**Kick-off: inverted welding arm on a slewing, lifting column**

Makers of trailer and machine frames weld large frames at two stations. A floor-mounted arm stands in the loader's way and can't reach over the frame. They need a six-axis MIG/MAG arm that hangs upside down from a boom, on a column that turns and lifts it. All eight axes are driven. We expect to sell 60 a year, to order.

**Targets**
- Payload at the tool flange: 6 kg.
- The wrist reaches 2.5 m from the column's turning axis, at any height from 1.0 to 2.5 m above the floor.
- Lift travel: at least 1.4 m. Station centres lie up to 160° apart. Either full move takes at most 7 s.
- With the wire tip 3 m from the turning axis, it returns to a taught seam within ±0.6 mm.
- Crane clearance: nothing above 6.0 m, in any position.
- The foot stays within a 1.0 m circle on a concrete floor.
- Mass: at most 2.2 t, without cabinets.
- Two shifts a day among spatter, smoke and grinding dust. The lift motor must be replaceable without taking the boom down.
- Every axis holds its place with the power off. EN ISO 10218-1 applies.

**Given interfaces**
- 400 V three-phase. The control cabinet and the 350 A welding supply stand apart, and their cables arrive by a floor duct under the machine.
- 1.2 mm wire on 15 kg spools, 300 mm in diameter.

**Cost**
Works cost: at most €55,000, without cabinets and welding supply.

**Making**
We have an ordinary machine builder's shop: turning, milling, a gantry router for plate, cutting, folding, welding, grinding, printing and painting. No machine of ours takes the end of a column this tall. Outside firms offer castings, forgings, extrusions, mouldings, gears, heat treatment, circuit boards and standard drive parts.

# The design

## What hangs from the column

I estimate 314 kg for carriage, boom, lift drive and wire spool, and 140 kg for the arm with its payload. Taken at 1.0 m and 2.2 m from the turning axis, they tip the column with 9.81 × (314 + 308) = 6.1 kN m. That moment loads the ring, the rails and the foot.

The hard place for reach is low down: the arm hangs from above, so reaching down costs outreach.

## Where to turn, how to lift

| Choice | Taken | Rejected, and why |
|---|---|---|
| Turning | Whole column, on a ring at the floor | Boom turning on its carriage: ring, gearbox and servo put some 80 kg more on the lift |
| Lifting | Rack drive with counterweight | Rack alone: drive and brake carry 4.5 kN all the time, against 1.4 kN |
| Arm | Our own six axes | Finished arm: it brings a controller of its own beside the given cabinet, and its price would eat much of the €55,000 |
| Ring's seat | Plate machined loose, column bedded on it | Seat cut on the welded column: none of our machines takes its end |

## Dividing the reach

J1 hangs 1,645 mm from the turning axis. J2 lies 155 mm out from J1 and 450 mm below the mounting face. The upper arm is 614 mm long. From J3 to the wrist centre it is √(200² + 640²) = 670 mm.

At the lower limit switch J2 is about 1.83 m above the floor. With the wrist at 1.0 m, the reach is 1,645 + 155 + √(1,284² − 827²) = 2.78 m.

## A column that hides its counterweight

The front is a 200 × 400 × 10 tube. A folded 5 mm channel closes the back, making a section about 420 mm deep. This raises the second moment of area, in the boom's direction, from about 82 to 310 × 10⁶ mm⁴, because the back wall stands some 250 mm from the common centroid. The channel is also the counterweight's shaft.

Three slabs, 260 × 1,250 × 40, weigh 3 × 102 = 306 kg. They hang on two roller chains. I don't balance the boom fully: at the top of the lift the weight already ends 20 mm above its shelf, and full balance would use up most of the mass in hand.

Four size 35 blocks stand 460 mm apart in height. Each takes 6.1 / 0.46 / 2 = 6.6 kN, against a rating of 49.5 kN. The boom is a tapered box of 8 mm plate, deep enough at the root to hold the lift gearbox and servo.

At both ends of the lift a striker meets a polyurethane buffer. I take 30 kN there: about twice the drive's 12 kN peak plus the unbalanced weight. Two 12 mm dowels hold the lower stop block, each at 15,000 / 113 = 133 MPa in shear. ISO 2338 leaves them soft, so their yield has to be fixed, and the buffer's force at full speed, rotor included, worked out. One sits in a round hole and one in a level slot, so both bear although their spacing varies.

## A flat seat for the slewing ring

Nothing is welded to the turning disc, so its milled ring seat stays flat. The column's foot flange stands on 2 mm of steel-filled resin, which fills what welding has drawn. Four jack screws set it plumb; two dowels and twelve M12 hold it.

The ring is rated at 45 kN m, seven times the load. An eccentric flange under the slew gearbox moves the pinion 0.34 mm in or out, so play can be set at the ring's high point instead of bought as tighter tolerances.

## Torque, axis by axis

Arm loads use estimated masses. "Gives" is the rated value at the joint, after losses and the weakest member. J2 to J6 are taken as holding still; their acceleration draws on the peak ratings, 2.5 to 3 times as high.

| Axis | Needs | Gives |
|---|---|---|
| Slew | 314 kg at 1.0 m, 140 kg at 2.2 m and about 100 kg m² for the column, 30°/s in 1 s: 0.57 kN m | 2.9 kN m; gearbox 600 × 104/21 |
| Lift | 1.4 kN weight + 0.76 kN at 1 m/s² | 7 kN |
| J1 | 60 kg at 1.0 m, 190°/s in 0.5 s: 400 N m | 520 N m |
| J2 | 60 kg at 0.75 m: 440 N m | 600 N m; reducer |
| J3 | 18 kg at 0.75 m: 132 N m | 245 N m; reducer |
| J4 | Bent wrist and forearm's offset: 18 N m | 33 N m |
| J5 | 6 kg, 100 mm beyond the flange, plus wrist: 14 N m | 18 N m |
| J6 | 6 kg, 50 mm off axis: 3 N m | 11 N m |

J1 to J3 use cycloidal reducers with built-in main bearings. J4 needs a hollow axis, so a large-bore strain wave unit carries the forearm round a guide tube with a 50 mm bore. The J5 and J6 motors sit in the forearm's root and drive flat strain wave units by belts, which keeps the wrist slim. Mitre gears take J6 on to a flange with a 44 mm bore.

## What 60 a year allows

| Pieces | Material | Process and what it asks |
|---|---|---|
| Base, column, boom | S235 | Cut, folded, welded; rail pads, root flange and arm pad ground afterwards |
| Turning disc | S235 | Plasma-cut, milled loose |
| Arm base, turret | Ductile iron | Sand cast; draft, cores, stock on machined faces |
| Upper arm, elbow, forearm, wrist | A356-T6 | Sand cast; 6 mm walls in upper arm and forearm |
| Pinions | 42CrMo4 | Hobbed, induction hardened |
| Tool flange, head shaft | C45 | Turned |
| Motor and torch adapters, guide tube, flange cover | 6061-T6 | Turned |
| Harness cover, junction box, motor dome, hub caps, gear guard | PA12 | Printed; no tool to pay for |
| Flat arm covers | 5052 | Laser-cut |
| Counterweight shoes | Acetal | Milled |

Die-casting tools can't be earned back on 60 arms a year. Iron goes where mass sits near J1 and costs little torque; aluminium goes beyond J2.

## Cables that twist, wire that hangs

Cables rise from the duct through a 130 mm hole on the turning axis. A swing of ±90° only twists them, so there is no slip ring. The motor and switch cables plug in behind a door; the welding cable, feeder lead and gas hose run on unbroken. Those for boom and arm climb inside the column and cross by a drag chain. The arm's harness crosses J2 and J3 on their axes.

The spool rides on the boom. Conduit, welding cable, feeder lead and gas hose hang outside the arm, with a spring balancer taking up their slack. The feeder behind the elbow pushes the wire through J4 and the wrist.

## Building and reaching it again

1. Anchor the base, then fit ring and disc. Bed the column and set the slew mesh.
2. Fit rails, rack, carriage and lift drive, then counterweight, chains and cap.
3. Bolt on the boom, then fit its covers, spool holder, balancer and drag chain.
4. Build the arm from turret and base to the torch, and hang it. Run the cables, then zero the axes.

To change the lift servo, the boom is parked on its lower stop and the motor comes out downward through a cover in the boom.

## Check against the brief

- **Payload, 6 kg:** met on rated torque, with the centre of mass as in the table; the arm's stiffness and bearing life are to be tested.
- **Reach, 2.5 m:** met; 2.78 m at the worst height, 1.0 m.
- **Travel:** met; about 1.6 m between lift switches, and 180° of working swing.
- **Moves in 7 s:** met; 160° at 30°/s with 1 s ramps takes 6.3 s, and 1.4 m at 250 mm/s about 5.9 s.
- **±0.6 mm:** not met as drawn. At 3 m, 0.04 mm of mesh play gives 0.46 mm and the gearbox's 3 arcmin 0.53 mm, so slewing alone takes ±0.5 mm at the ring's high point, and more elsewhere. That leaves little for the arm's own joints: a usual 1 arcmin in J1, 1.36 m from the wire tip, already adds ±0.2 mm. A second driven pinion must pull against the first and take up both plays all round the ring; its preload has to be worked out and the result tested, and it costs another gearbox and servo, which the mass in hand allows, and the middle gusset opposite the first drive, where they must stand.
- **Height, 6.0 m:** met; at the top of the lift the torch can point up past the boom's tip, to 3.48 + 0.56 + 0.67 + 0.59 = 5.3 m.
- **Foot, 1.0 m:** met; 900 mm. At rest, tipping pulls each of the twelve M24 anchors with up to 4 × 6.1 / (12 × 0.845) = 2.4 kN; a stop on the lift's buffers pulls harder, which has to be worked out, and the buyer must tell us what concrete is to hold them.
- **Mass, 2.2 t:** not shown yet. I estimate 1.98 t as drawn; the second slew drive adds some 35 kg, and the cover, catch and stops below come on top, so the final pieces must be added up.
- **Two shifts in dust:** seals and rail wipers are fitted, but rails and rack lie open to spatter and need a cover; life is to be tested.
- **Lift motor change:** met by the layout; drawn back 65 mm, the 180 mm motor passes the 412 × 242 mm opening.
- **Holding without power:** every axis motor has a brake. The lift's needs 1,430 × 0.0375 / 35 = 1.5 N m, and J2's 440 / 121 = 3.6 N m; brake ratings and holding are to be tested.
- **EN ISO 10218-1:** to be assessed.
- **Cost:** not costed; all pieces and bought parts must be priced against the €55,000. Shared servos and reducers, sand castings, printed covers and the resin bed serve it.

The model that follows still lacks the changes I call for here and in the check above, and it can't be released without them. Weak spots, all still open:
- The lift has no separate fall catch. It relies on chains, counterweight and brake. A spring-applied catch on the carriage must grip a rail and stop the full 454 kg if chains or drive fail; its braking force has to be worked out.
- Among the arm's axes only J1 has a purpose-made hard stop. J2 and J3 must get theirs too, and all three must be worked out for full speed and full load as well as peak torque, so that an overrun can't swing the arm into someone teaching it.
- The counterweight's guides stay as welded, so a badly drawn column may need its shoes milled deeper or wider. The slots leave 2.5 mm in depth and 1 mm in width; the guides must be measured first.
- Even at the lowest lift the spool's centre is about 2.4 m up, too high to change from the floor. So I supply a platform with the machine, not drawn yet, on lockable wheels, with steps and guardrails; with its floor 1.0 m up, rails of 1.1 m end below the spool's case, which is then at chest height.
- The hanging wire pack needs care in programming; joint limits that keep it from snagging have to be worked out.

design.py (build123d, millimetres) builds the pieces and their assembly, and ends with product, the parts list, where each made piece names the folder of its shop programs. Part 1 of 6:

FILE: design.py
"""Six-axis welding arm, hung under the boom of a slewing and lifting column: eight servo axes."""
import contextlib
import functools
import math
from bisect import bisect
from collections import namedtuple
from itertools import accumulate

from build123d import *


X, Y, Z = Vector(1, 0, 0), Vector(0, 1, 0), Vector(0, 0, 1)
FLIP = Rot(180, 0, 0)
PITCH = {3: 0.5, 4: 0.7, 5: 0.8, 6: 1, 8: 1.25, 10: 1.5, 12: 1.75, 16: 2}  # ISO 261, coarse
GLAND_PITCH, FINE_PITCH = 1.5, 1  # cable glands, EN 60423; proximity switches and grease ports
CLEAR = {3: 3.4, 4: 4.5, 5: 5.5, 6: 6.6, 8: 9, 10: 11, 12: 13.5, 16: 18}  # ISO 273
HEAD = {3: 5.5, 4: 7, 5: 8.5, 6: 10, 8: 13, 10: 16, 12: 18, 16: 24}  # ISO 4762
KEY_SIZE = {3: 2.5, 4: 3, 5: 4, 6: 5, 8: 6, 10: 8, 12: 10, 16: 14}
SHAFT_KEY = {14: (5, 2), 22: (6, 2.5), 35: (10, 3), 40: (12, 3)}  # DIN 6885: width, height over the shaft
FIT, PILOT_PLAY, PRESS = 0.04, 0.14, 0.03  # taken off a spigot, off a wide pilot, and off a bearing's seat
STOCK, GRIND_STOCK = 3, 0.5  # on the machined faces of castings, and on the faces of weldments that are ground

# Base and slewing ring
FLOOR_D, FLOOR_T, FLOOR_BORE = 900, 30, 560
ANCHOR_PCD, ANCHORS, ANCHOR_HOLE = 845, 12, 28  # M24 anchors, drilled and set through the plate before the column goes on
SEAT_D, SEAT_T, SEAT_BORE = 790, 50, 200
SEAT_Z = FLOOR_T + SEAT_T
SLEW_MODULE, SLEW_TEETH, SLEW_PINION_TEETH = 5, 104, 21
RING_H, RING_SEAT, RING_STEP, RING_FOOT, RING_FACE = 69, 2, 11, 17, 46  # each ring stands in a milled recess, which centres it
RING_RIM, RING_RACE, RING_BORE, RING_Z = 500, 430, 320, SEAT_Z - RING_SEAT
RING_OUTER_PCD, RING_OUTER_BOLTS, RING_INNER_PCD, RING_INNER_BOLTS, KEY_HOLE = 474, 20, 356, 16, 22
DISC_D, DISC_T = 840, 30
DISC_Z = RING_Z + RING_H - RING_SEAT
DISC_TOP = DISC_Z + DISC_T
# No machine takes the end of the welded column, so the disc is machined loose, and the column is bolted on it by a flange on a bed of resin
FOOT_FLANGE, FOOT_OPENING, FOOT_T, FOOT_BED = (560, 540, 30), (380, 376, 30), 20, 2
FOOT_BOLT_X, FOOT_BOLT_Y, FOOT_BOLT_XS, FOOT_BOLT_YS, FOOT_DOWEL_X, FOOT_JACKS = 245, 235, (-120, 120), (-150, -50, 50, 150), 200, (500, 480)
FOOT_Z = DISC_TOP + FOOT_BED + FOOT_T
SLEW_DRIVE_Y = SLEW_MODULE * (SLEW_TEETH + SLEW_PINION_TEETH) / 2
SLEW_RANGE, SLEW_TRIP = 92, 90.5  # the working swing is 90 degrees: a switch trips just beyond it, then a buffer meets the stop
STOP_RADII, STOP_H, STOP_LUG, STOP_LUG_W, STOP_R = (108, 155), 50, 60, 40, 120  # inside the ring
STOP_LUG_SEAT, STOP_LUG_SCREWS, SLEW_SWITCH_X = 5, 32, 100
ECCENTRIC, ECCENTRIC_TURN, ECCENTRIC_D, ECCENTRIC_T, ECCENTRIC_SPIGOT, ECCENTRIC_SPIGOT_L, ECCENTRIC_NOTCH = 0.8, 25, 220, 6, 150, 8, 10  # the flange that sets the slew's mesh

# Column
TUBE_X, TUBE_DEPTH, COLUMN_W, TUBE_WALL, TUBE_R, TUBE_TOP = 110, 200, 400, 10, 25, 4180
TUBE_FOOT_H, HAND_HOLE_W, HAND_HOLE_H = 300, 220, 250
FRONT_X, BACK_X, REAR_X = TUBE_X + TUBE_DEPTH / 2, TUBE_X - TUBE_DEPTH / 2, -210
CHANNEL_T, CHANNEL_R, CHANNEL_END_X, SEAM_Z = 5, 8, 20, 2005
GUSSET_H, GUSSET_W, GUSSET_TIP, GUSSET_T = 635, 60, 12, 15
GUSSET_XS, GUSSET_Y = (-150, 55, 170), 100
HEAD_Z, HEAD_T, HEAD_FRONT_X, HEAD_LEG_Y = 4280, 20, 320, 105
BUFFER_WEB_T, BUFFER_WEB_TAB = 20, (20, 80)
CAP_T, CAP_H, CAP_GAP = 2, 145, 0.5
CAP_SEAM, CAP_PANEL_XS, FRAME_XS, CAP_HIGH = 12, (-160, 0), (50, 162), 105
FRAME_W, FRAME_WINDOW, FRAME_SILL, FRAME_HOLES = 154, (120, 115), 20, 136
HOOD_L, HOOD_TOP_L, HOOD_W, HOOD_LIP, HOOD_SLOPE = 390, 180, 240, 22, 45
PAD_W, PAD_T, RAIL_Y, RAIL_Z, RAIL_L, RAIL_PITCH, RAIL_SCREWS = 50, 25 - GRIND_STOCK, 150, 1735, 2540, 80, 32
DATUM_PINS, DATUM_PITCH, DATUM_D, DATUM_DEEP = 8, 320, 5, 10  # the near rail is pressed against them
RAIL_X = FRONT_X + PAD_T
RAIL_W, RAIL_H, RAIL_SINK, BLOCK_H, BLOCK_W, BLOCK_L, BLOCK_HOLES = 34, 29, 12, 55, 70, 112, 50  # profile rail 35
RACK_MODULE, RACK_TEETH, RACK_SIZE, RACK_Z, RACK_HOLES, RACK_HOLE_PITCH, RACK_HOLE_Y = 3, 212, 29, 2180, 16, 125, 10
RACK_L, LIFT_PINION_TEETH = RACK_TEETH * math.pi * RACK_MODULE, 25
RACK_BACK_Y = -(LIFT_PINION_TEETH * RACK_MODULE / 2 + RACK_SIZE - RACK_MODULE)
STOP_BLOCK, STOP_BLOCK_H, STOP_BLOCK_HOLES, BUFFER_D, BUFFER_H, BUFFER_X = 90, 190, (40, 130), 50, 30, 265
STOP_PIN_YS, STOP_PIN_UP, STOP_PIN_D, STOP_PIN_DEEP, STOP_PIN_SLOT = (-24, 24), 85, 12, 12, 14  # the block's dowels, side by side
LIFT_RANGE = (-1325, 370)
SWITCH_ZS = (2015, 4185)
GLAND_PLATE_D, GLAND_PLATE_T, GLAND_PLATE_PCD, GLAND_R, BASE_EARTH = 250, 6, 230, 50, (-88, -35)  # over the cable duct in the floor
DISC_HOLE, DOOR_ZS = 130, (340, 860)
PANEL_Z, PANEL_L, PANEL_W, PANEL_T, PANEL_SOCKET_YS, PANEL_EARTH_YS = 1000, 130, 360, 6, (-120, -60, 0, 60, 120), (-163, 163)
PANEL_X = REAR_X + CHANNEL_T + PANEL_L / 2
CABLE_HOLE, TUBE_INLET_Y, TUBE_INLET_Z, SLEW_CABLE_X, SLEW_CABLE_Z, SWITCH_HOLE, SWITCH_HOLE_X, SWITCH_HOLE_DOWN = 50, 40, 1105, -90, 640, 16, 165, 70

# Counterweight and its chains
CHAIN_PITCH, CHAIN_ROLLER, SPROCKET_TEETH, CHAIN_Y = 19.05, 12.07, 57, 80  # ISO 606 12B-1
SPROCKET_R = CHAIN_PITCH / 2 / math.sin(math.pi / SPROCKET_TEETH)
SHAFT_X, SHAFT_D, SHAFT_L, SHAFT_COLLAR, SPROCKET_HUB = 106, 35, 384, 45, 40
PILLOW_Y, PILLOW_H, PILLOW_HOLES, PILLOW_HOLE, PILLOW_FOOT = 168, 47.6, 127, 17, 18  # UCP207
SHAFT_Z = HEAD_Z + HEAD_T + PILLOW_H
WEIGHT_X = round(SHAFT_X - SPROCKET_R)
SLAB_W, SLAB_L, SLAB_T, WEIGHT_TOP, SLAB_BOLTS = 260, 1250, 40, 2800, (160, 1000)
GUIDE_Y, GUIDE_LEG, GUIDE_T, GUIDE_Z, SHELF_PLATE_T = 174, 30, 6, 1160, 15
SHOE_T, SHOE_W, SHOE_L, SHOE_END = 30, 110, 60, 70

# Carriage and boom
BLOCK_SEAT, BLOCK_SEAT_L = 1, 94
CARRIAGE_X, CARRIAGE_T, CARRIAGE_W, CARRIAGE_H, CARRIAGE_Z = RAIL_X + BLOCK_H - BLOCK_SEAT, 20, 450, 600, 3580
BLOCK_SPAN, LIFT_DRIVE_UP = 460, 75
ROOT_X, ROOT_T, ROOT_BOLT_Y, ROOT_BOLT_UPS = CARRIAGE_X + CARRIAGE_T, 15 - GRIND_STOCK, 208, (-275, -180, -60, 30, 185, 235, 280)
SKIRT_W, SKIRT_T, SKIRT_UPS = 68, 3, (-230, 0, 210)
BAR_T, BAR_H, BAR_L, BAR_UP, BAR_YS, STRIKER_W, STRIKER_T = 22, 40, 200, 230, (-55, -25, 25, 55), 55, 45
BOOM_X, BOOM_L, BOOM_W, BOOM_T, BOOM_TIP_H, BOOM_KINK, BOOM_SLOPE = ROOT_X + ROOT_T, 1530, 380, 8, 300, 950, 15
BOOM_TOP = CARRIAGE_Z + CARRIAGE_H / 2
BOOM_INSIDE, BOOM_ROOT_H = BOOM_W - 2 * BOOM_T, BOOM_TIP_H + BOOM_KINK * math.tan(math.radians(BOOM_SLOPE))
SLING_XS, SLING_DOWN, SLING_D, SLING_WALL = (170, 1235), 75, 80, 4
RIB_XS, RIB_EARTH_Y, INLET_WINDOW, OUTLET_WINDOW = (640, 1090), -160, (56, 64, 12), (120, 100, 20)
OUTLET_DOWN, SUPPLY_DOWN, SUPPLY_YS, SERVICE_DOWN, SERVICE_L, SERVICE_W = 80, 200, (60, 100, 135), 620, 460, 290  # on the underside, down its slope from the kink
SPOOL_X, SPOOL_DOWN, SPOOL_CASE_D, SPOOL_CASE_W, SPOOL_HOLES, SPOOL_FOOT = 640, 200, 330, 125, (290, 220), 5  # on the far web
BALANCER_X, BALANCER_DOWN, BALANCER_D, BALANCER_W, BALANCER_HOLES, BALANCER_FOOT = 260, 360, 150, 95, (130, 130), 5  # on the far web
HANGER_DROP, HANGER_TRAVEL, HANGER_BORE, HANGER_L, HANGER_EYE = 420, (-250, 1600), 42, 120, 60  # under the balancer's outlet
HATCH_X, HATCH_L, HATCH_W, HATCH_T, HATCH_RIM = 345, 280, 250, 3, 12
ARM_PAD_L, ARM_PAD_T = 430, 25 - GRIND_STOCK
J1_X, ARM_Z = 1645, BOOM_TOP - BOOM_TIP_H - ARM_PAD_T
DRAG_X, DRAG_Y, DRAG_T, DRAG_W, DRAG_LINK, DRAG_PLAY = 108, -287, 62, 80, 74, 1.5  # play: degrees at each stop
DRAG_UP, DRAG_BEND, DRAG_DOWN = 14, 6, 8  # links going up, pins in the bend, links coming down
DRAG_TURN, DRAG_LINKS = 180 / DRAG_BEND, DRAG_UP + DRAG_BEND - 1 + DRAG_DOWN
DRAG_R = DRAG_LINK / 2 / math.tan(math.radians(DRAG_TURN / 2))
BRACKET_Z, BRACKET_T, BRACKET_H, BRACKET_LOW, BRACKET_EAR, BRACKET_SPAN = 3210, 3, 240, 95, 22, 96
BRACKET_ZS = (BRACKET_Z, BRACKET_Z + (DRAG_UP - DRAG_DOWN) * DRAG_LINK)
BRACKET_UPS, DRAG_END, DRAG_PIN, DRAG_SCREW_UPS, CLAMP_UP, BRACKET_PAD_T = (20, 75), 150, 275, (175, 215), 139, 10

# Arm: it is drawn upright, z from its foot, and hung the other way up
J2_X, J2_Z, UPPER_L, J4_Z, J5_X, FLANGE_X = 155, 450, 614, 200, 640, 100
J2_POSE, J3_POSE, J5_POSE = -8, 11, -28
BASE_D, BASE_H, BASE_WALL, BASE_FOOT, BASE_HOLES, BASE_DOWELS = 300, 158, 8, 16, 260, ((85, 138), (-85, -138))
BOX_X, BOX_W, BOX_H, BOX_RIM, PEDESTAL_Z, PEDESTAL_FLOOR = -245, 190, 142, 14, 80, 18
STOP_POST_X, STOP_POST_H = -180, 28
BOX_FILLET = 5  # inside the socket box
TURRET_Z, TURRET_TOP, TURRET_D, SHELF_T, TURRET_WALL = 160, 185, 310, 12, 10
TURRET_PAD_AT, TURRET_PAD, TURRET_PAD_FOOT, TURRET_PAD_Y = (95, 222), (66, 28), 90, 134  # x and z; length and height
ADAPTER_D, ADAPTER_PILOT, ADAPTER_PCD = 216, 170, 200
HARNESS_R, HARNESS_HOLE, HARNESS_ANGLES = 125, 30, (-147, -113)
COVER_SCREWS, JUNCTION_AT, JUNCTION_W, JUNCTION_L, JUNCTION_H = ((-195, -96), (-150, -146), (-85, -150)), (-106, 108), 58, 84, 128
SADDLE_AT, SADDLE_HOLES, BUNDLE_D = (-9, -162, 53), 46, 26  # on the harness cover
J2_SEAT, J2_BARREL, J3_SEAT, ELBOW_BLOCK = 60, 186, 78, 146
HAUNCH_D, HAUNCH_BACK, HAUNCH_FRONT = 290, 24, 30  # a cone round the J2 barrel, from behind its seat to in front of it, inside the turret's skirt
UPPER_MID, UPPER_WALL, UPPER_FLAT, HUB_FLOOR = 144, 6, 206, 16
UPPER_PAD_AT, UPPER_PAD, UPPER_PAD_FOOT, UPPER_HAND_HOLE = (320, 51), (256, 80, 13), 196, (48, 36, 17)  # the cover's pad stands on the full wall; a hand hole lies at each clamp
UPPER_SCOOPS, SCOOP_R, SCOOP_RIM = ((132, 36, 74, 62, 10), (502, 30, 66, 54, -12)), 24, 13  # x, y, length, width, angle; round them the wall swells inward to the rim's thickness
HUB_RING_T, HUB_NIPPLE_R, UPPER_EARTH, EARTH_STOCK, UPPER_CLAMPS, UPPER_CLAMP_H = 4, 13.5, (112, 36, 141), 2, ((250, 53), (395, 53)), 32
PORT, PORT_L, J1_INLET_Z, J1_OUTLET, J1_NIPPLE = 8, 8, 71, (-70.5, 27), (55, 28)  # grease ports
UPPER_ROWS = [(-80, -80, 80, 107, 160), (10, -80, 82, 107, 160), (60, -66, 95, 111, 168), (125, -34, 103, 123, 191), (200, -8, 106, 134, 204), (340, -2, 107, 136, 204),
              (440, -11, 103, 134, 204), (520, -34, 85, 127, 183), (605, -60, 62, 121, 165), (674, -60, 60, 121, 164)]
UPPER_COVER = [(195, 20), (320, 18), (445, 14), (445, 84), (320, 88), (195, 86)]
UPPER_COVER_SCREWS = [(205, 29), (320, 26), (435, 24), (435, 75), (320, 80), (205, 77)]
J4_BARREL, J4_REAR, J4_SEAT, J4_MOTOR_X, J4_MOTOR_Y, GUIDE_TUBE_D, GUIDE_TUBE_BORE = 148, 90, 238, 172, 70, 55, 50
J4_SEAL_D, J4_SEAL_W, J4_MOTOR_O_RING = 63, 5, 54
DOME_Y, DOME_L, DOME_H, DOME_TOP, DOME_HOLES, DOME_WELL = 76, 132, 140, 195, (112, 76), 10
LIMB_BOSS, LIMB_BOSS_D, LIMB_BOSS_Y, CLIP_BOSSES, CLIP_BOSS_Y = (112, 48), 66, 15, ((88, 18, 24), (128, 32, 30)), -86
FORE_ROOT, FORE_HUB_D, FORE_HUB_T, FORE_R, FORE_WALL = -378, 124, 14, 55, 6
FORE_BOSS_Y, FORE_INNER_Y, FORE_FLOOR_Y, FORE_SIDE_Y, COVER_T, HOSE_R = 51, 56, 62, 86, 2, 43
FORE_COVER_SCREWS = [(-352, 22), (-345, 88), (-262, 21), (-190, 83), (-150, -3), (-85, 58), (-68, -27)]
BELT_TEETH, BELT_PITCH, PULLEY_TEETH, BELT_W, WRIST_MOTOR_Z, BELT_Y = {"J5": 200, "J6": 237}, 3, 30, 6, 71, 73  # HTD 3M
BELT_SPAN = {axis: (teeth - PULLEY_TEETH) * BELT_PITCH / 2 for axis, teeth in BELT_TEETH.items()}
WRIST_MOTOR_X = {axis: -math.sqrt(span ** 2 - WRIST_MOTOR_Z ** 2) for axis, span in BELT_SPAN.items()}
MOTOR_PLATE_T, MOTOR_PLATE_HOLES = 3, 60  # a key reaches its screws between the belt's strands
WRIST_D, WRIST_Y, WRIST_SLOT_X, WRIST_SLOT_Y, WRIST_LUG_R, J6_SEAT = 110, 49, 30, 40, 40, 76
FORK_GAP, WRIST_FLAT = 2.5, (60, 40, 10)  # a flat on each side of the wrist's barrel lets it swing between the forearm's as-cast beams
FLANGE_D, FLANGE_BORE, FLANGE_PCD, FLANGE_DOWEL, FLANGE_COVER_D = 62, 44, 56, 4, 109  # tool flange: spigot 62 h7, bore 44, 8 x M4 and a 4 H7 dowel on 56
ROLLER_BORE, ROLLER_D, ROLLER_W, ROLLER_PILOT, ROLLER_COLLAR, COVER_PCD, COVER_FLANGE, MITRE_PCD = 60, 90, 13, 2, 68, 100, 12, 51  # crossed roller bearing of J6
ROLLER_X = J6_SEAT - ROLLER_PILOT - ROLLER_W
CLAMP_GAP, SHIM_T = 0.5, 0.5  # under both clamps of that bearing, so that they bear on its rings alone; behind each mitre gear
TORCH_HOSE, CONDUIT, CONDUIT_BEND = 20, 10, 320
GUARD_T, GUARD_SIDE, GUARD_WALL, GUARD_Y, GUARD_SCREWS = 5, 5, 2, -29, ((30, -33), (30, 33))
MITRE, J4_BEVEL = (1.5, 48, 48, 7), (2, 18, 45, 10)  # module, teeth of each gear, face width
MITRE_BACKLASH, J4_BACKLASH = 0.005, 0.06  # each gear's share; the mitre gears are shimmed until they just touch at their tightest place, which leaves 0.06 mm at the wire's tip
PLATFORM_Z, PLATFORM_T, PLATFORM_X, PLATFORM_YS, PLATFORM_SCREW_ZS = 66, 5, -290, (-94, 120), (-35, 0, 35)
FEEDER_FEET, SUPPLY_CLAMP = [(x, y) for x in (-185, -115) for y in (-50, 70)], (-270, 84)
MOUNT_D, ADAPTER_L, SENSOR_L, CONE_L, NECK_X, NECK_BEND_X, NECK_R, NECK_ANGLE = 92, 68, 40, 44, 360, 455, 60, 45

# Bought drives, by their catalogue sizes
Servo = namedtuple("Servo", "side pcd m spigot spigot_l shaft shaft_l flange stator brake encoder_d encoder grams")
AXIS_SERVO = Servo(180, 200, 12, 114.3, 3.2, 35, 65, 20, 115, 45, 90, 40, 18000)
SHOULDER_SERVO = Servo(130, 145, 8, 110, 5, 22, 40, 12, 110, 42, 84, 58, 9500)
ELBOW_SERVO = Servo(130, 145, 8, 110, 5, 22, 40, 12, 82, 42, 84, 54, 7500)
ROLL_SERVO = Servo(60, 70, 5, 50, 3, 14, 28, 7, 55, 32, 52, 25, 1400)
WRIST_SERVO = Servo(40, 46, 4, 30, 2.5, 8, 18, 8, 54, 28, 36, 24, 650)
Cycloid = namedtuple("Cycloid", "od pcd m spigot spigot_l flange out_d out_z out_pcd out_m motor_z grams")
LARGE_RV = Cycloid(183, 171, 6, 160, 22, 25, 140, 48, 104, 10, -45, 8900)
SMALL_RV = Cycloid(133, 123, 5, 113, 18, 23, 94, 44, 70, 8, -28, 3800)
Wave = namedtuple("Wave", "od pcd m spigot spigot_l flange out_d out_z out_pcd out_m bore in_d in_z grams")
J4_WAVE = Wave(146, 132, 5, 112, 18, 14, 100, 24, 72, 5, 56, 72, -38, 2400)
FLAT_WAVE = Wave(90, 80, 3, 70, 12, 6, 54, -13, 40, 4, 0, 8, 18, 520)  # J5 and J6
O_RING, O_RING_DEEP, O_RING_WIDE, CARRIER_O_RING = 2, 1.6, 2.6, 40  # the cord is squeezed by a fifth
GEARBOX_FLANGE, GEARBOX_FLANGE_T, GEARBOX_PCD, GEARBOX_SPIGOT, GEARBOX_L, GEARBOX_RATIO = 214, 15, 192, 130, 175, 35
GEARBOX_SHAFT, GEARBOX_SHAFT_L, GEARBOX_SHOULDER, END_WASHER_T = 40, 80, 17, 6
SOCKET_HOLES, SOCKET_WINDOW, SOCKET_PLATE_T = (83, 32), (65, 35), 4  # heavy-duty connector, size 10B
BOARD_L, BOARD_W, BOARD_T, BOARD_HOLES, BOARD_PLUGS, BOARD_STAND = 60, 44, 1.6, (52, 36), ((9, -16), (-3, -16)), 8
BASE_SOCKETS, BASE_BOARD = ((-28, 42), (-28, 98)), (50, 71)

J1_SEAT = PEDESTAL_Z + LARGE_RV.out_z
J2_HUB, J3_HUB = J2_SEAT + LARGE_RV.out_z, J3_SEAT + SMALL_RV.out_z


# ---------------------------------------------------------------- places

def facing(way, *points):
    """A place at each point, with its z along way."""
    return [Location(Plane(p, x_dir=Y if abs(way.X) > 0.5 else X, z_dir=way)) for p in points]


def face_at(way, x=0, y=0, z=0):
    return facing(way, (x, y, z))[0]


def up(height):
    return Pos(0, 0, height)


def polar(radius, angle):
    return radius * math.cos(math.radians(angle)), radius * math.sin(math.radians(angle))


def bolt_circle(place, pcd, count, start=None):
    first = 180 / count if start is None else start
    return [place * Pos(*polar(pcd / 2, first + 360 * k / count)) for k in range(count)]


def corners(place, length, width):
    return [place * Pos(i * length / 2, j * width / 2) for i in (-1, 1) for j in (-1, 1)]


def in_line(place, count, pitch):
    return [place * Pos((k - (count - 1) / 2) * pitch, 0) for k in range(count)]


def carrier_circle(place, unit):
    """Three groups of three screws, between the crankshafts of a cycloidal reducer."""
    return [place * Pos(*polar(unit.out_pcd / 2, 120 * k + side)) for k in range(3) for side in (-26, 0, 26)]


# ---------------------------------------------------------------- features

Cut = namedtuple("Cut", "kind place size depth more pitch", defaults=[None])
NOTED, CUTS = [], {}


def piece(build):
    """Builds a piece once, and keeps the list of its holes, seats and folds for the shop."""
    @functools.cache
    @functools.wraps(build)
    def once(*sizes):
        NOTED.clear()
        part = build(*sizes)
        CUTS[id(part)] = list(NOTED)
        return part
    return once


def turned(*outline):
    """A body of revolution about z from its (radius, z) corners."""
    return Solid.revolve(Face(Wire.make_polygon([(r, 0, z) for r, z in outline])), 360, Axis.Z)


def rod(d, z0, z1):
    return Solid.make_cylinder(d / 2, abs(z1 - z0), Plane.XY.offset(min(z0, z1)))


def block(x0, x1, y0, y1, z0, z1):
    return Solid.make_box(abs(x1 - x0), abs(y1 - y0), abs(z1 - z0), Plane((min(x0, x1), min(y0, y1), min(z0, z1))))


def cut(places, tool):
    add([tool.moved(p) for p in places], mode=Mode.SUBTRACT)


def drilled(places, d, depth, kind="drill"):
    """Through holes, from each place down."""
    cut(places, rod(d, -depth, 0))
    NOTED.extend(Cut(kind, p, d, depth, None) for p in places)


def counterbored(places, m, depth, sink):
    drilled(places, CLEAR[m], depth)
    drilled(places, HEAD[m] + (1 if m < 10 else 2), sink, "sink")


def reamed(places, d, depth, blind=False):
    """H7 holes; a blind one has the drill's room under it."""
    under = [(d / 2 - 0.1, -depth), (d / 2 - 0.1, -depth - 0.5), (0, -depth - 0.5 - 0.6 * (d / 2 - 0.1))] if blind else [(0, -depth)]
    cut(places, turned((0, 0), (d / 2, 0), (d / 2, -depth), *under))
    NOTED.extend(Cut("ream", p, d, depth, depth + 0.5 if blind else None) for p in places)


def tapped(places, m, depth, blind=True, pitch=None, drill=None):
    """Threads at their major diameter; a blind one is drilled two pitches deeper, or as deep as drill says."""
    pitch = pitch or PITCH[m]
    core, deep = round(m - pitch + 0.01, 1) / 2, drill or depth + 2 * pitch
    under = [(core, -depth), (core, -deep), (0, -deep - 0.6 * core)] if blind else [(0, -depth)]
    cut(places, turned((0, 0), (m / 2, 0), (m / 2, -depth), *under))
    NOTED.extend(Cut("tap", p, m, depth, deep if blind else None, pitch) for p in places)


def grease_port(place, depth):
    """M8 x 1, drilled on into a gear chamber."""
    tapped([place], PORT, PORT_L + 2, pitch=FINE_PITCH, drill=depth)


def gland_thread(cable_d):
    return 25 if cable_d > 14 else 20


def gland_holes(places, cables, wall):
    for place, d in zip(places, cables):
        tapped([place], gland_thread(d), wall, blind=False, pitch=GLAND_PITCH)


def faced(place, size, rise=STOCK, island=0):
    """A milled face at place: round (a diameter, less an island that is left alone) or a rectangle (length, width, corner radius)."""
    if isinstance(size, tuple):
        plan = Face(Wire.make_rect(*size[:2]))
        tool = Solid.extrude(plan.fillet_2d(size[2], plan.vertices()), Z * (rise + 1))
    else:
        tool = turned((island / 2, 0), (size / 2, 0), (size / 2, rise + 1), (island / 2, rise + 1))
    cut([place], tool)
    NOTED.append(Cut("face", place, size, rise, island))


def bored(place, d, depth, rough=0, lead=0.5):
    """An H7 seat from place down, with its lead-in; rough is the hole that is there already."""
    cut([place], turned((0, 0), (d / 2 + lead, 0), (d / 2, -lead), (d / 2, -depth), (0, -depth)))
    NOTED.append(Cut("bore", place, d, depth, (rough, lead)))


def o_ring_step(place, d):
    """A step at the mouth of a seat, for an O-ring on the spigot."""
    faced(place * up(-O_RING_WIDE), d + 2 * O_RING_DEEP, rise=O_RING_WIDE, island=d - 20)


def o_ring_groove(place, d):
    """A groove in a face, for an O-ring of this bore, round a spigot that is too short for a step."""
    faced(place * up(-O_RING_DEEP), d + 2 * O_RING_WIDE, rise=O_RING_DEEP, island=d)


def fold(panel, a, b, angle, t, r):
    """Folds sheet up (or down) along the edge a to b of a panel, which lies on its left. Gives the flange's plane: x from b to a, y outward."""
    a, b = panel.from_local_coords(a), panel.from_local_coords(b)
    edge = Plane(b, x_dir=a - b, z_dir=panel.z_dir)
    hinge = Axis(edge.from_local_coords((0, 0, t + r if angle > 0 else -r)), edge.x_dir * math.copysign(1, angle))
    add(Solid.revolve(Face(Wire.make_polygon([b, a, a + panel.z_dir * t, b + panel.z_dir * t])), abs(angle), hinge))
    swung = lambda v: v.rotate(Axis((0, 0, 0), hinge.direction), abs(angle))
    flange = Plane(hinge.position + swung(b - hinge.position), x_dir=edge.x_dir, z_dir=swung(edge.z_dir))
    NOTED.append(Cut("fold", edge, (a - b).length, r, (angle, panel, flange)))
    return flange


def leaf(plane, t, *outline):
    """A flat panel of sheet on a plane, from its corners, counterclockwise."""
    add(Solid.extrude(Face(Wire.make_polygon([plane.from_local_coords(p) for p in outline])), plane.z_dir * t))


def strip(plane, t, length, width):
    leaf(plane, t, (0, 0), (length, 0), (length, width), (0, width))


def keyed(d, z0, z1, play=0.0):
    """A shaft with its parallel key (a thin one with a flat), or with play the bore for it."""
    if d not in SHAFT_KEY:
        return rod(d + play, z0, z1).cut(block((d + play) / 2 - 0.6, d, -d, d, z0, z1))
    width, height = SHAFT_KEY[d]
    return rod(d + play, z0, z1).fuse(block(0, d / 2 + height + 5 * play, -(width + play) / 2, (width + play) / 2, z0, z1))


def half_tooth(module, pitch, backlash, r):
    """Half the angle that a tooth of 20 degrees takes up at the radius r; pitch is the pitch radius."""
    involute = lambda at: math.tan(a := math.acos(min(pitch * math.cos(math.radians(20)) / at, 1))) - a
    return math.degrees((math.pi * module / 2 - backlash) / 2 / pitch + involute(pitch) - involute(r))


def spur_outline(module, teeth, backlash):
    """Involute teeth, 20 degrees, 2.25 modules deep; the first tooth lies on +x."""
    pitch = module * teeth / 2
    base, tip, root = pitch * math.cos(math.radians(20)), pitch + module, pitch - 1.25 * module
    half = functools.partial(half_tooth, module, pitch, backlash)
    low = max(base, root)
    radii = [low + (tip - low) * (k / 4) ** 1.5 for k in range(5)]
    edges, blend = [], math.degrees(0.38 * module / root) * (low > root)  # the hob's root fillet
    for k in range(teeth):
        at, step = 360 * k / teeth, 360 / teeth
        for side in (-1, 1) if blend else ():
            edges.append(Edge.make_three_point_arc(*(polar(root + (low - root) * rise, at + side * (half(low) + blend * out)) for rise, out in ((0, 1), (0.27, 0.29), (1, 0)))))
        edges.append(Edge.make_spline([Vector(polar(r, at - half(r))) for r in radii]))
        edges.append(Edge.make_three_point_arc(polar(tip, at - half(tip)), polar(tip, at), polar(tip, at + half(tip))))
        edges.append(Edge.make_spline([Vector(polar(r, at + half(r))) for r in radii[::-1]]))
        edges.append(Edge.make_three_point_arc(polar(root, at + half(low) + blend), polar(root, at + step / 2), polar(root, at + step - half(low) - blend)))
    return Face(Wire.combine(edges, 1e-5)[0])


def toothed(root, tip, teeth):
    """Plain teeth for the gears and pulleys inside bought units."""
    return Face(Wire.make_polygon([polar(r, 360 * (k + f) / teeth) for k in range(teeth) for r, f in ((root, -0.32), (tip, -0.14), (tip, 0.14), (root, 0.32))]))


def bevel_teeth(module, teeth, mate, width, backlash):
    """The toothed rim of a straight bevel gear about z, with its apex at the origin and its back toward +z. Its flanks are involutes of 20 degrees on the back cone."""
    cone, reach = math.atan2(teeth, mate), module * math.hypot(teeth, mate) / 2
    spot = lambda high, f=1: ((reach * math.sin(cone) + high * math.cos(cone)) * f, (reach * math.cos(cone) - high * math.sin(cone)) * f)
    inner, pitch = 1 - width / reach, reach * math.tan(cone)
    flank = [polar(r := pitch + high * module, half_tooth(module, pitch, backlash, r)) for high in (-1.5, -0.6, 0, 0.5, 0.95)]
    section = lambda f: Wire.make_polygon([(spot(r - pitch, f)[0], side * y * f, spot(r - pitch, f)[1]) for side in (1, -1) for r, y in flank[::side]])
    tooth = Solid.make_loft([section(inner + 0.01), section(0.99)], ruled=True)
    return [tooth.rotate(Axis.Z, 360 * k / teeth) for k in range(teeth)], [spot(-1.25 * module, inner), spot(-1.25 * module), spot(-2.6 * module)]


# ---------------------------------------------------------------- sculpted bodies

def section(x, y0, y1, z0, z1, n, mid, slope):
    """The outline across X at x: y0 to y1 wide at height mid, z0 to z1 high. n: 2 an ellipse, 6 nearly square. Both halves lean in from mid by the draft."""
    y, half, edges = (y0 + y1) / 2, (y1 - y0) / 2, []
    for high in (z1 - mid, z0 - mid):
        lean = min(slope * abs(high), 0.6 * half)
        turns = [k * math.pi / 400 for k in range(401)]
        rise = [abs(math.sin(t)) ** (2 / n) if 0 < k < 400 else 0 for k, t in enumerate(turns)]
        fine = [Vector(x, y + (half - lean * r) * math.copysign(abs(math.cos(t)) ** (2 / n), math.cos(t)), mid + high * r) for t, r in zip(turns, rise)]
        run = [0, *accumulate((b - a).length for a, b in zip(fine, fine[1:]))]
        spots = [(bisect(run, s := run[-1] * k / 12) - 1, s) for k in range(1, 12)]
        points = [fine[0], *(fine[i] + (fine[i + 1] - fine[i]) * ((s - run[i]) / (run[i + 1] - run[i])) for i, s in spots), fine[-1]]
        ways = [Vector(0, -lean, way * high).normalized() * (run[-1] / 12) for way in (1, -1)]
        edges.append(Edge.make_spline(points, ways, parameters=list(range(13)), scale=False))
    return Wire(edges)


def rounded(row, depth, how):
    """Rows that close an end over depth: a "dome", or a barrel about "z"."""
    x, y0, y1, z0, z1, n, mid = row
    y, out = (y0 + y1) / 2, []
    for f in (0.12, 0.2, 0.3, 0.4, 0.5, 0.6, 0.7, 0.8, 0.87, 0.93, 0.97, 0.99, 1):
        fz = f if how == "dome" else 1 - (1 - f) ** 4 * 1.3
        out.append((x + depth * (1 - math.sqrt(1 - f * f)), y + (y0 - y) * f, y + (y1 - y) * f, mid + (z0 - mid) * fz, mid + (z1 - mid) * fz, n, mid))
    return out


def even(rows):
    """Rows at even steps, on curves that pass through the given ones and never overshoot them."""
    steps = [math.hypot(b[0] - a[0], max(abs(v - u) for u, v in zip(a[1:5], b[1:5]))) for a, b in zip(rows, rows[1:])]
    rates = [[(v - u) / h for u, v in zip(a, b)] for a, b, h in zip(rows, rows[1:], steps)]
    slopes = [rates[0], *([2 * p * q / (p + q) if p * q > 0 else 0 for p, q in zip(a, b)] for a, b in zip(rates, rates[1:])), rates[-1]]
    out, count = [], min(max(round(sum(steps) / 20), 12), 40)
    for i in range(count):
        s, k = i * sum(steps) / (count - 1), 0
        while k < len(steps) - 1 and s > steps[k]:
            s, k = s - steps[k], k + 1
        t, h = s / steps[k], steps[k]
        out.append([(1 + 2 * t) * (1 - t) ** 2 * a + t * (1 - t) ** 2 * h * p + t * t * (3 - 2 * t) * b + t * t * (t - 1) * h * q for a, b, p, q in zip(rows[k], rows[k + 1], slopes[k], slopes[k + 1])])
    return out


def body(rows, wall=0.0, start=None, end=None, draft=1.5, at=Plane.XY):
    """A smooth solid along X through rows (x, y0, y1, z0, z1, n, mid). start, end: (depth, "dome" or "z") closes that end. With wall: the room inside."""
    rows = [(*r[:6], r[6] if len(r) > 6 else (r[3] + r[4]) / 2) for r in rows]
    near = lambda k: (rows[max(k - 1, 0)], rows[min(k + 1, len(rows) - 1)])
    slope = lambda k, i: (near(k)[1][i] - near(k)[0][i]) / (near(k)[1][0] - near(k)[0][0])
    rows = [(r[0], *(r[i] + wall * math.hypot(1, slope(k, i)) * (1 if i % 2 else -1) for i in range(1, 5)), *r[5:]) for k, r in enumerate(rows)]
    if start:
        rows = rounded(rows[0], *start) + rows[1:]
    if end:
        rows = rows[:-1] + rounded(rows[-1], -end[0], end[1])[::-1]
    rows = even(rows)
    steep = [min(math.hypot(1, max(abs(slope(k, 1)), abs(slope(k, 2)))), 4) for k in range(len(rows))]
    return Solid.make_loft([at * section(*r, math.tan(math.radians(draft)) * s) for r, s in zip(rows, steep)])


# ---------------------------------------------------------------- base

SLEW_DRIVE, STOP_FACE = face_at(-Z, 0, SLEW_DRIVE_Y, DISC_TOP + ECCENTRIC_T) * Rot(0, 0, 180), STOP_LUG_W / 2 + BUFFER_H
SLEW_SWITCHES = [Pos(SLEW_SWITCH_X, side * (STOP_FACE + SLEW_SWITCH_X * math.tan(math.radians(SLEW_RANGE - SLEW_TRIP)))) for side in (-1, 1)]
KEY_HOLES = bolt_circle(up(0), RING_OUTER_PCD, 2, 0)  # as the column swings, one of them comes over each of the ring's outer screws
FOOT_ROWS = [[Pos(x, side * FOOT_BOLT_Y) for x in FOOT_BOLT_XS] for side in (-1, 1)] + [[Pos(side * FOOT_BOLT_X, y) for y in FOOT_BOLT_YS] for side in (-1, 1)]
FOOT_BOLTS = [place for row in FOOT_ROWS for place in row]
FOOT_DOWELS = [Pos(side * FOOT_DOWEL_X, side * FOOT_BOLT_Y) for side in (-1, 1)]


@piece
def make_floor_plate():
    with BuildPart() as plate:
        with BuildSketch():
            Circle(FLOOR_D / 2)
            Circle(FLOOR_BORE / 2, mode=Mode.SUBTRACT)
        extrude(amount=FLOOR_T)
        drilled(bolt_circle(up(FLOOR_T), ANCHOR_PCD, ANCHORS), ANCHOR_HOLE, FLOOR_T, "sink")
    return plate.part


@piece
def make_bearing_seat():
    with BuildPart() as seat:
        with BuildSketch():
            Circle(SEAT_D / 2)
            Circle(SEAT_BORE / 2, mode=Mode.SUBTRACT)
        extrude(amount=SEAT_T)
        floor = up(SEAT_T - RING_SEAT)
        faced(floor, RING_RIM, rise=RING_SEAT, island=RING_RACE - 6)
        tapped(bolt_circle(floor, RING_OUTER_PCD, RING_OUTER_BOLTS), 12, 25)
        tapped(bolt_circle(FLIP, GLAND_PLATE_PCD, 4), 6, 13)
    return seat.part


SOCKET_CABLES, SUPPLY_CABLES, EARTH_CABLE = (14, 18, 14, 14, 8), (16, 7, 6), 6  # J1 and J2, J3 to J6, lift, slew, switches; welding cable, feeder lead, gas hose
FLOOR_CABLES = (*SOCKET_CABLES, *SUPPLY_CABLES, EARTH_CABLE)
FLOOR_GLANDS = [*(polar(GLAND_R, 270 - 45 * k) for k in range(5)), (0, 0), *(polar(GLAND_R, 45 - 45 * k) for k in range(3))]


@piece
def make_gland_plate():  # closes the seat's bore and holds the cables' fixed ends
    with BuildPart() as plate:
        with BuildSketch():
            Circle(GLAND_PLATE_D / 2)
            with PolarLocations(GLAND_PLATE_PCD / 2, 4, 45):
                Circle(CLEAR[6] / 2, mode=Mode.SUBTRACT)
        extrude(amount=GLAND_PLATE_T)
        gland_holes([Pos(x, y, GLAND_PLATE_T) for x, y in FLOOR_GLANDS], FLOOR_CABLES, GLAND_PLATE_T)
        tapped([Pos(*BASE_EARTH, GLAND_PLATE_T)], 6, GLAND_PLATE_T, blind=False)
    return plate.part


@piece
def make_slew_stop():
    """An arc on the seat: each end lies square to one of the lug's buffers, and is the target of that side's switch."""
    inner, outer = STOP_RADII
    with BuildPart() as stop:
        with BuildSketch():
            Circle(outer)
            Circle(inner, mode=Mode.SUBTRACT)
            for side in (-1, 1):
                with Locations(Rot(0, 0, side * SLEW_RANGE) * Pos(0, side * (STOP_FACE - 2 * outer))):
                    Rectangle(4 * outer, 4 * outer, mode=Mode.SUBTRACT)
        extrude(amount=STOP_H)
    return stop.part


STOP_LUG_SEATS = [face_at(Y * side, 0, side * STOP_LUG_W / 2, -STOP_LUG + BUFFER_D / 2) for side in (-1, 1)]


@piece
def make_stop_lug():  # screwed into a seat under the disc, with a buffer on each side
    with BuildPart() as lug:
        add(block(-STOP_LUG / 2, STOP_LUG / 2, -STOP_LUG_W / 2, STOP_LUG_W / 2, -STOP_LUG, STOP_LUG_SEAT))
        tapped(STOP_LUG_SEATS[:1], 10, STOP_LUG_W, blind=False)
        tapped(in_line(up(STOP_LUG_SEAT), 2, STOP_LUG_SCREWS), 16, 29)
    return lug.part


def disc_plan():
    with BuildSketch() as plan:
        Circle(DISC_D / 2)
        with Locations((0, SLEW_DRIVE_Y)):
            Circle(ECCENTRIC_SPIGOT / 2 - STOCK, mode=Mode.SUBTRACT)
        Circle(DISC_HOLE / 2, mode=Mode.SUBTRACT)  # on the axis, so that the cables only twist
    return plan.sketch


@piece
def make_turning_disc():
    """Nothing is welded to it, so the ring's seat stays as flat as it is milled."""
    with BuildPart() as disc:
        extrude(disc_plan(), amount=DISC_T)
        faced(face_at(-Z, z=RING_SEAT), RING_RACE - 2, rise=RING_SEAT, island=RING_BORE - 4)
        faced(face_at(-Z, STOP_R, 0, STOP_LUG_SEAT), (STOP_LUG + 8, STOP_LUG_W + 0.2, 3), rise=STOP_LUG_SEAT)
        top, drive = up(DISC_T), Pos(0, SLEW_DRIVE_Y, DISC_T)
        bored(drive * Pos(ECCENTRIC, 0), ECCENTRIC_SPIGOT, ECCENTRIC_SPIGOT_L + 1, ECCENTRIC_SPIGOT - 2 * STOCK)
        tapped(bolt_circle(drive, GEARBOX_PCD, 4, 0) + [top * p for p in FOOT_BOLTS], 12, DISC_T, blind=False)
        reamed([top * p for p in FOOT_DOWELS], 12, 20, blind=True)
        tapped([top * p for p in SLEW_SWITCHES], 12, DISC_T, blind=False, pitch=FINE_PITCH)
        drilled(bolt_circle(top, RING_INNER_PCD, RING_INNER_BOLTS), CLEAR[12], DISC_T)
        drilled(in_line(top * Pos(STOP_R, 0), 2, STOP_LUG_SCREWS), CLEAR[16], DISC_T)
        drilled([top * p for p in KEY_HOLES], KEY_HOLE, DISC_T)
    return disc.part


ECCENTRIC_PLAY = 0.15  # in a milled seat; the four screws grip with about 39 kN, and the teeth push with 12 kN at the rated torque
ECCENTRIC_SEAT_R, ECCENTRIC_H = (ECCENTRIC_SPIGOT - ECCENTRIC_PLAY) / 2, ECCENTRIC_T + ECCENTRIC_SPIGOT_L
ECCENTRIC_SPIGOT_OUTLINE = [(ECCENTRIC_SEAT_R - 0.5, ECCENTRIC_H), (ECCENTRIC_SEAT_R, ECCENTRIC_H - 0.5), (ECCENTRIC_SEAT_R, ECCENTRIC_T)]


def eccentric_plan():
    with BuildSketch() as plan:
        Circle(ECCENTRIC_D / 2)
        with Locations((ECCENTRIC, 0)):
            Circle(GEARBOX_SPIGOT / 2 - STOCK, mode=Mode.SUBTRACT)
            with PolarLocations(0, 4):
                SlotArc(Edge.make_circle(GEARBOX_PCD / 2, start_angle=-ECCENTRIC_TURN, end_angle=ECCENTRIC_TURN), CLEAR[12], mode=Mode.SUBTRACT)
        with PolarLocations(ECCENTRIC_D / 2, 4, 45):
            Rectangle(ECCENTRIC_NOTCH, ECCENTRIC_NOTCH, mode=Mode.SUBTRACT)
    return plan.sketch


@piece
def make_eccentric_flange():
    """Between disc and slew gearbox, which lies on z = 0. A hook spanner turns it, and so moves the pinion 0.34 mm in or out; the gearbox's screws then clamp it."""
    with BuildPart() as flange:
        extrude(eccentric_plan(), amount=ECCENTRIC_T)
        add(turned((GEARBOX_SPIGOT / 2 - 1, ECCENTRIC_T), (GEARBOX_SPIGOT / 2 - 1, ECCENTRIC_H), *ECCENTRIC_SPIGOT_OUTLINE))
        bored(face_at(-Z, ECCENTRIC), GEARBOX_SPIGOT, ECCENTRIC_H + 0.5, GEARBOX_SPIGOT - 2 * STOCK)
    return flange.part


# ---------------------------------------------------------------- column

def foot_plan():
    with BuildSketch() as plan:
        RectangleRounded(*FOOT_FLANGE)
        RectangleRounded(*FOOT_OPENING, mode=Mode.SUBTRACT)  # over the ring's inner screws
        with Locations((0, SLEW_DRIVE_Y)):
            Circle(ECCENTRIC_D / 2 + 3, mode=Mode.SUBTRACT)
        with Locations(KEY_HOLES):
            Circle(KEY_HOLE / 2, mode=Mode.SUBTRACT)
    return plan.sketch


@piece
def make_foot_flange():
    with BuildPart() as flange:
        extrude(foot_plan(), amount=FOOT_T)
        top = up(FOOT_T)
        drilled([top * p for p in FOOT_BOLTS], CLEAR[12], FOOT_T)
        reamed([top * p for p in FOOT_DOWELS], 12, FOOT_T)
        tapped(corners(top, *FOOT_JACKS), 12, FOOT_T, blind=False)
    return flange.part


@piece
def make_resin_bed():  # takes up what the welds have drawn the flange, so that it doesn't bend the disc
    with BuildPart() as bed:
        with BuildSketch():
            add(foot_plan())
            with Locations(FOOT_BOLTS + FOOT_DOWELS + corners(up(0), *FOOT_JACKS)):
                Circle(CLEAR[12] / 2, mode=Mode.SUBTRACT)
        extrude(amount=FOOT_BED)
    return bed.part


def bracket_screws(x, y, z):
    return facing(-Y, *[(x + side * BRACKET_SPAN / 2, y, z + high) for side in (-1, 1) for high in BRACKET_UPS])


STOP_BLOCK_SCREWS = facing(X, *[(FRONT_X, 0, RAIL_Z + high) for high in STOP_BLOCK_HOLES])
STOP_BLOCK_DOWELS = facing(X, *[(FRONT_X, y, RAIL_Z + STOP_PIN_UP) for y in STOP_PIN_YS])
SWITCH_SCREW_SPAN = 30
TUBE_CABLE_HOLES = facing(-X, *[(BACK_X, side * TUBE_INLET_Y, TUBE_INLET_Z) for side in (-1, 1)]) + facing(-Y, (DRAG_X, -COLUMN_W / 2, BRACKET_ZS[0] + BRACKET_LOW / 2))
SWITCH_HOLES = facing(Y, *[(SWITCH_HOLE_X, COLUMN_W / 2, z - SWITCH_HOLE_DOWN) for z in SWITCH_ZS])
HATCH_WINDOW = (HATCH_L - 4 * HATCH_RIM, HATCH_W - 4 * HATCH_RIM, 20)
HATCH_SCREWS = [Pos(i * (HATCH_L / 2 - HATCH_RIM), j * (HATCH_W / 2 - HATCH_RIM)) for i in (-1, 0, 1) for j in (-1, 1)]


def tube_section():
    with BuildSketch() as section_:
        RectangleRounded(TUBE_DEPTH, COLUMN_W, TUBE_R)
        RectangleRounded(TUBE_DEPTH - 2 * TUBE_WALL, COLUMN_W - 2 * TUBE_WALL, TUBE_R - TUBE_WALL, mode=Mode.SUBTRACT)
    return section_.sketch

@piece
def make_tube_foot():  # its hand hole leads to the ring's inner screws; the whole tube is too long for the mill, so this length is butt welded on and ground flush
    with BuildPart() as foot:
        extrude(tube_section(), amount=TUBE_FOOT_H)
        inside = face_at(-X, TUBE_WALL + 1 - TUBE_DEPTH / 2, 0, HAND_HOLE_H / 2 - 15) * Rot(0, 0, 90)
        faced(inside, (HAND_HOLE_H + 30, HAND_HOLE_W, 30), rise=TUBE_WALL + 1)
    return foot.part


@piece
def make_column_tube():
    with BuildPart() as tube:
        extrude(tube_section(), amount=TUBE_TOP - FOOT_Z - TUBE_FOOT_H)
        here = lambda places: [Pos(-TUBE_X, 0, -FOOT_Z - TUBE_FOOT_H) * p for p in places]
        drilled(here(TUBE_CABLE_HOLES), CABLE_HOLE, TUBE_WALL, "sink")
        drilled(here(SWITCH_HOLES), SWITCH_HOLE, TUBE_WALL)
        tapped(here(bracket_screws(DRAG_X, -COLUMN_W / 2, BRACKET_ZS[0])), 6, TUBE_WALL, blind=False)
        tapped(here(STOP_BLOCK_SCREWS), 12, TUBE_WALL, blind=False)
        reamed(here(STOP_BLOCK_DOWELS), STOP_PIN_D, TUBE_WALL)
    return tube.part


def rear_channel(length):
    """The counterweight's shaft: x across, y up, the legs along z."""
    half = COLUMN_W / 2 - CHANNEL_T - CHANNEL_R
    leaf(Plane.XY, CHANNEL_T, (-half, 0), (half, 0), (half, length), (-half, length))
    for a, b in (((half, 0), (half, length)), ((-half, length), (-half, 0))):
        strip(fold(Plane.XY, a, b, 90, CHANNEL_T, CHANNEL_R), CHANNEL_T, length, CHANNEL_END_X - REAR_X - CHANNEL_T - CHANNEL_R)


@piece
def make_lower_channel():
    with BuildPart() as channel:
        rear_channel(SEAM_Z - FOOT_Z)
        with BuildSketch():  # doors to the ring's screws and the slew switches, and to the plugs
            with Locations([(0, z - FOOT_Z) for z in DOOR_ZS]):
                RectangleRounded(*HATCH_WINDOW)
        extrude(amount=CHANNEL_T, mode=Mode.SUBTRACT)
        gland_holes(facing(X, (COLUMN_W / 2, SLEW_CABLE_Z - FOOT_Z, SLEW_CABLE_X - REAR_X)), SOCKET_CABLES[3:], CHANNEL_T)
        tapped([Pos(0, z - FOOT_Z) * FLIP * p for z in DOOR_ZS for p in HATCH_SCREWS], 5, CHANNEL_T, blind=False)
    return channel.part


@piece
def make_socket_panel():  # lies across the rear channel, sockets down
    with BuildPart() as panel:
        with BuildSketch():
            Rectangle(PANEL_L, PANEL_W)
            with Locations([(0, y) for y in PANEL_SOCKET_YS]):
                RectangleRounded(*SOCKET_WINDOW, 3, mode=Mode.SUBTRACT)
        extrude(amount=PANEL_T)
        for y in PANEL_SOCKET_YS:
            tapped(corners(Pos(0, y) * FLIP, *SOCKET_HOLES), 4, PANEL_T, blind=False)
        tapped([Pos(0, y) * FLIP for y in PANEL_EARTH_YS], 6, PANEL_T, blind=False)
    return panel.part


@piece
def make_weight_shelf():  # the floor of the counterweight's shaft: the weight is let down on it for service, and it shuts oil and dust off the sockets
    with BuildPart() as shelf:
        with BuildSketch() as plan:
            Rectangle(BACK_X - REAR_X - CHANNEL_T, COLUMN_W - 2 * CHANNEL_T, align=(Align.MIN, Align.CENTER))
            chamfer(plan.vertices().group_by(Axis.X)[0], CHANNEL_R)
        extrude(amount=SHELF_PLATE_T)
    return shelf.part


@piece
def make_upper_channel():
    with BuildPart() as channel:
        rear_channel(HEAD_Z - SEAM_Z)
    return channel.part


@piece
def make_head_channel():  # carries the tube's sides on up, and leaves the middle free for the sprockets
    half, high, r = TUBE_DEPTH / 2 - TUBE_R, HEAD_Z - TUBE_TOP, TUBE_R - TUBE_WALL
    with BuildPart() as channel:
        leaf(Plane.XY, TUBE_WALL, (-half, 0), (half, 0), (half, high), (-half, high))
        for a, b in (((half, 0), (half, high)), ((-half, high), (-half, 0))):
            strip(fold(Plane.XY, a, b, 90, TUBE_WALL, r), TUBE_WALL, high, COLUMN_W / 2 - TUBE_R - HEAD_LEG_Y)
    return channel.part


@piece
def make_buffer_web():
    """Stands across the tube's top between the sprockets, and ties the head plate, beside the top buffer, to the tube's front; x is the column's."""
    (tab, down), high = BUFFER_WEB_TAB, HEAD_Z - TUBE_TOP
    with BuildPart() as web:
        with BuildSketch():
            Polygon((BACK_X, 0), (FRONT_X, 0), (FRONT_X, -down), (FRONT_X + tab, -down), (FRONT_X + tab, high), (BACK_X, high), align=None)
        extrude(amount=BUFFER_WEB_T)
    return web.part


@piece
def make_gusset():
    with BuildPart() as gusset:
        with BuildSketch():
            Polygon((0, 0), (GUSSET_W, 0), (GUSSET_TIP, GUSSET_H), (0, GUSSET_H), align=None)
        extrude(amount=GUSSET_T)
    return gusset.part


def switch_screws(z):
    """On the far rail pad's outer edge, in the pad's own axes."""
    return facing(Y, *[(RAIL_Z + RAIL_L / 2 - z + side * SWITCH_SCREW_SPAN / 2, PAD_W / 2, PAD_T / 2) for side in (-1, 1)])


DATUM_SEATS = in_line(Pos(0, -(RAIL_W + DATUM_D) / 2, PAD_T), DATUM_PINS, DATUM_PITCH)


@piece
def make_rail_pad(switches=False):  # the three pads are ground in one setting, on the welded, stress-relieved and straightened column
    with BuildPart() as pad:
        Box(RAIL_L, PAD_W, PAD_T, align=(Align.CENTER, Align.CENTER, Align.MIN))
        tapped(in_line(up(PAD_T), RAIL_SCREWS, RAIL_PITCH), 8, 16)
        for z in SWITCH_ZS * switches:
            tapped(switch_screws(z), 4, 9)
        if not switches:
            reamed(DATUM_SEATS, DATUM_D, DATUM_DEEP, blind=True)
    return pad.part


RACK_PAD_W, RACK_PAD_L = 20, 2000


@piece
def make_rack_pad():
    with BuildPart() as pad:
        Box(RACK_PAD_L, RACK_PAD_W, PAD_T, align=(Align.CENTER, Align.CENTER, Align.MIN))
        tapped(in_line(up(PAD_T), RACK_HOLES, RACK_HOLE_PITCH), 8, 17)
    return pad.part


@piece
def make_weight_guide():
    long = BACK_X - WEIGHT_X + GUIDE_T / 2
    with BuildPart() as guide:
        with BuildSketch():
            Polygon((0, 0), (long, 0), (long, GUIDE_T), (GUIDE_T, GUIDE_T), (GUIDE_T, GUIDE_LEG), (0, GUIDE_LEG), align=None)
        extrude(amount=TUBE_TOP - GUIDE_Z)
    return guide.part


def cap_screws(xs, z):
    return [face_at(Y * side, x, side * COLUMN_W / 2, z) for side in (-1, 1) for x in xs]


FRAME_HIGH_XS = (SHAFT_X - FRAME_HOLES / 2, SHAFT_X + FRAME_HOLES / 2)
PILLOW_BOLTS = [Pos(SHAFT_X + i * PILLOW_HOLES / 2, j * PILLOW_Y) for i in (-1, 1) for j in (-1, 1)]


@piece
def make_head_plate():
    with BuildPart() as plate:
        with BuildSketch() as plan:
            with Locations((REAR_X, 0)):
                RectangleRounded(HEAD_FRONT_X - REAR_X, COLUMN_W, 6, align=(Align.MIN, Align.CENTER))
            with Locations((WEIGHT_X - 10, 0)):  # the counterweight goes in here
                RectangleRounded(160, 336, 10, mode=Mode.SUBTRACT)
            with Locations((SHAFT_X + 20, -CHAIN_Y), (SHAFT_X + 20, CHAIN_Y)):
                RectangleRounded(336, 36, 10, mode=Mode.SUBTRACT)
        extrude(amount=HEAD_T)
        tapped([p * up(HEAD_T) for p in PILLOW_BOLTS], 16, HEAD_T, blind=False)
        tapped([Pos(BUFFER_X, 0, HEAD_T)], 10, HEAD_T, blind=False)
        tapped(cap_screws(CAP_PANEL_XS + FRAME_XS, HEAD_T / 2), 6, 12)
    return plate.part


CHEEK_T, CHEEK_X, CHEEK_L, CHEEK_H = 8, -190, 210, 105


@piece
def make_head_cheek():
    with BuildPart() as cheek:
        with BuildSketch():
            Rectangle(CHEEK_L, CHEEK_H, align=Align.MIN)
        extrude(amount=CHEEK_T)
        tapped([Pos(x - CHEEK_X, CAP_HIGH - HEAD_T, CHEEK_T) for x in CAP_PANEL_XS], 6, CHEEK_T, blind=False)
    return cheek.part


@piece
def make_cap():
    """Its lid lies on z = 0; the ends are folded down, and the sides as far back as the seam."""
    t = CAP_T
    x0, x1, y = REAR_X - CAP_GAP + t, HEAD_FRONT_X + CAP_GAP - t, COLUMN_W / 2 - t
    with BuildPart() as cap:
        leaf(Plane.XY, t, (x0 + t, -y), (x1 - t, -y), (x1 - t, t - y), (x1, t - y), (x1, y - t), (x1 - t, y - t), (x1 - t, y), (x0 + t, y), (x0 + t, y - t), (x0, y - t), (x0, t - y), (x0 + t, t - y))
        for a, b in (((CAP_SEAM + t, -y), (x1 - t, -y)), ((x1, t - y), (x1, y - t)), ((x1 - t, y), (CAP_SEAM + t, y)), ((x0, y - t), (x0, t - y))):
            side, length = fold(Plane.XY, a, b, -90, t, t), math.dist(a, b)
            leaf(side, t, (0, 0), (length, 0), (length + t, t), (length + t, CAP_H - 2 * t), (-t, CAP_H - 2 * t), (-t, t))
        with BuildSketch():
            with Locations((SHAFT_X, 0)):
                RectangleRounded(HOOD_L - 20, HOOD_W - 20, 10)
        extrude(amount=t, mode=Mode.SUBTRACT)
        with BuildSketch(Plane.XZ):  # windows for greasing the pillow blocks
            with Locations((SHAFT_X, SHAFT_Z - HEAD_Z - CAP_H + t)):
                RectangleRounded(62, 80, 4)
                with Locations((0, -30)):
                    RectangleRounded(112, 22, 4)
        extrude(amount=COLUMN_W, both=True, mode=Mode.SUBTRACT)
        drilled([p * up(t) for p in cap_screws(FRAME_XS, HEAD_T / 2 - CAP_H + t)], CLEAR[6], t, "laser")
        tapped([p * up(t) for p in cap_screws(FRAME_HIGH_XS, CAP_HIGH - CAP_H + t)], 4, t, blind=False)
    return cap.part


@piece
def make_cap_panel():
    """Closes the cap's side behind the seam; it lies with the column's x along its own, and the head plate's underside at y = 0."""
    with BuildPart() as panel:
        with BuildSketch():
            with Locations((CAP_SEAM - 1, 0)):
                Rectangle(CAP_SEAM - 1 - REAR_X + CAP_GAP + CAP_T, CAP_H, align=(Align.MAX, Align.MIN))
            with Locations([(x, high) for x in CAP_PANEL_XS for high in (HEAD_T / 2, CAP_HIGH)]):
                Circle(CLEAR[6] / 2, mode=Mode.SUBTRACT)
        extrude(amount=CAP_T)
    return panel.part


@piece
def make_window_frame():
    """Stiffens the cap's side round its window."""
    with BuildPart() as frame:
        with BuildSketch():
            with Locations((SHAFT_X, 0)):
                Rectangle(FRAME_W, CAP_H - CAP_T, align=(Align.CENTER, Align.MIN))
            with Locations((SHAFT_X, FRAME_SILL)):
                RectangleRounded(*FRAME_WINDOW, 2, align=(Align.CENTER, Align.MIN), mode=Mode.SUBTRACT)
            for xs, high, m in ((FRAME_XS, HEAD_T / 2, 6), (FRAME_HIGH_XS, CAP_HIGH, 4)):
                with Locations([(x, high) for x in xs]):
                    Circle(CLEAR[m] / 2, mode=Mode.SUBTRACT)
        extrude(amount=CAP_T)
    return frame.part


HOOD_RUN = (HOOD_L - HOOD_TOP_L) / 2
HOOD_H = HOOD_RUN * math.tan(math.radians(HOOD_SLOPE)) + HOOD_LIP
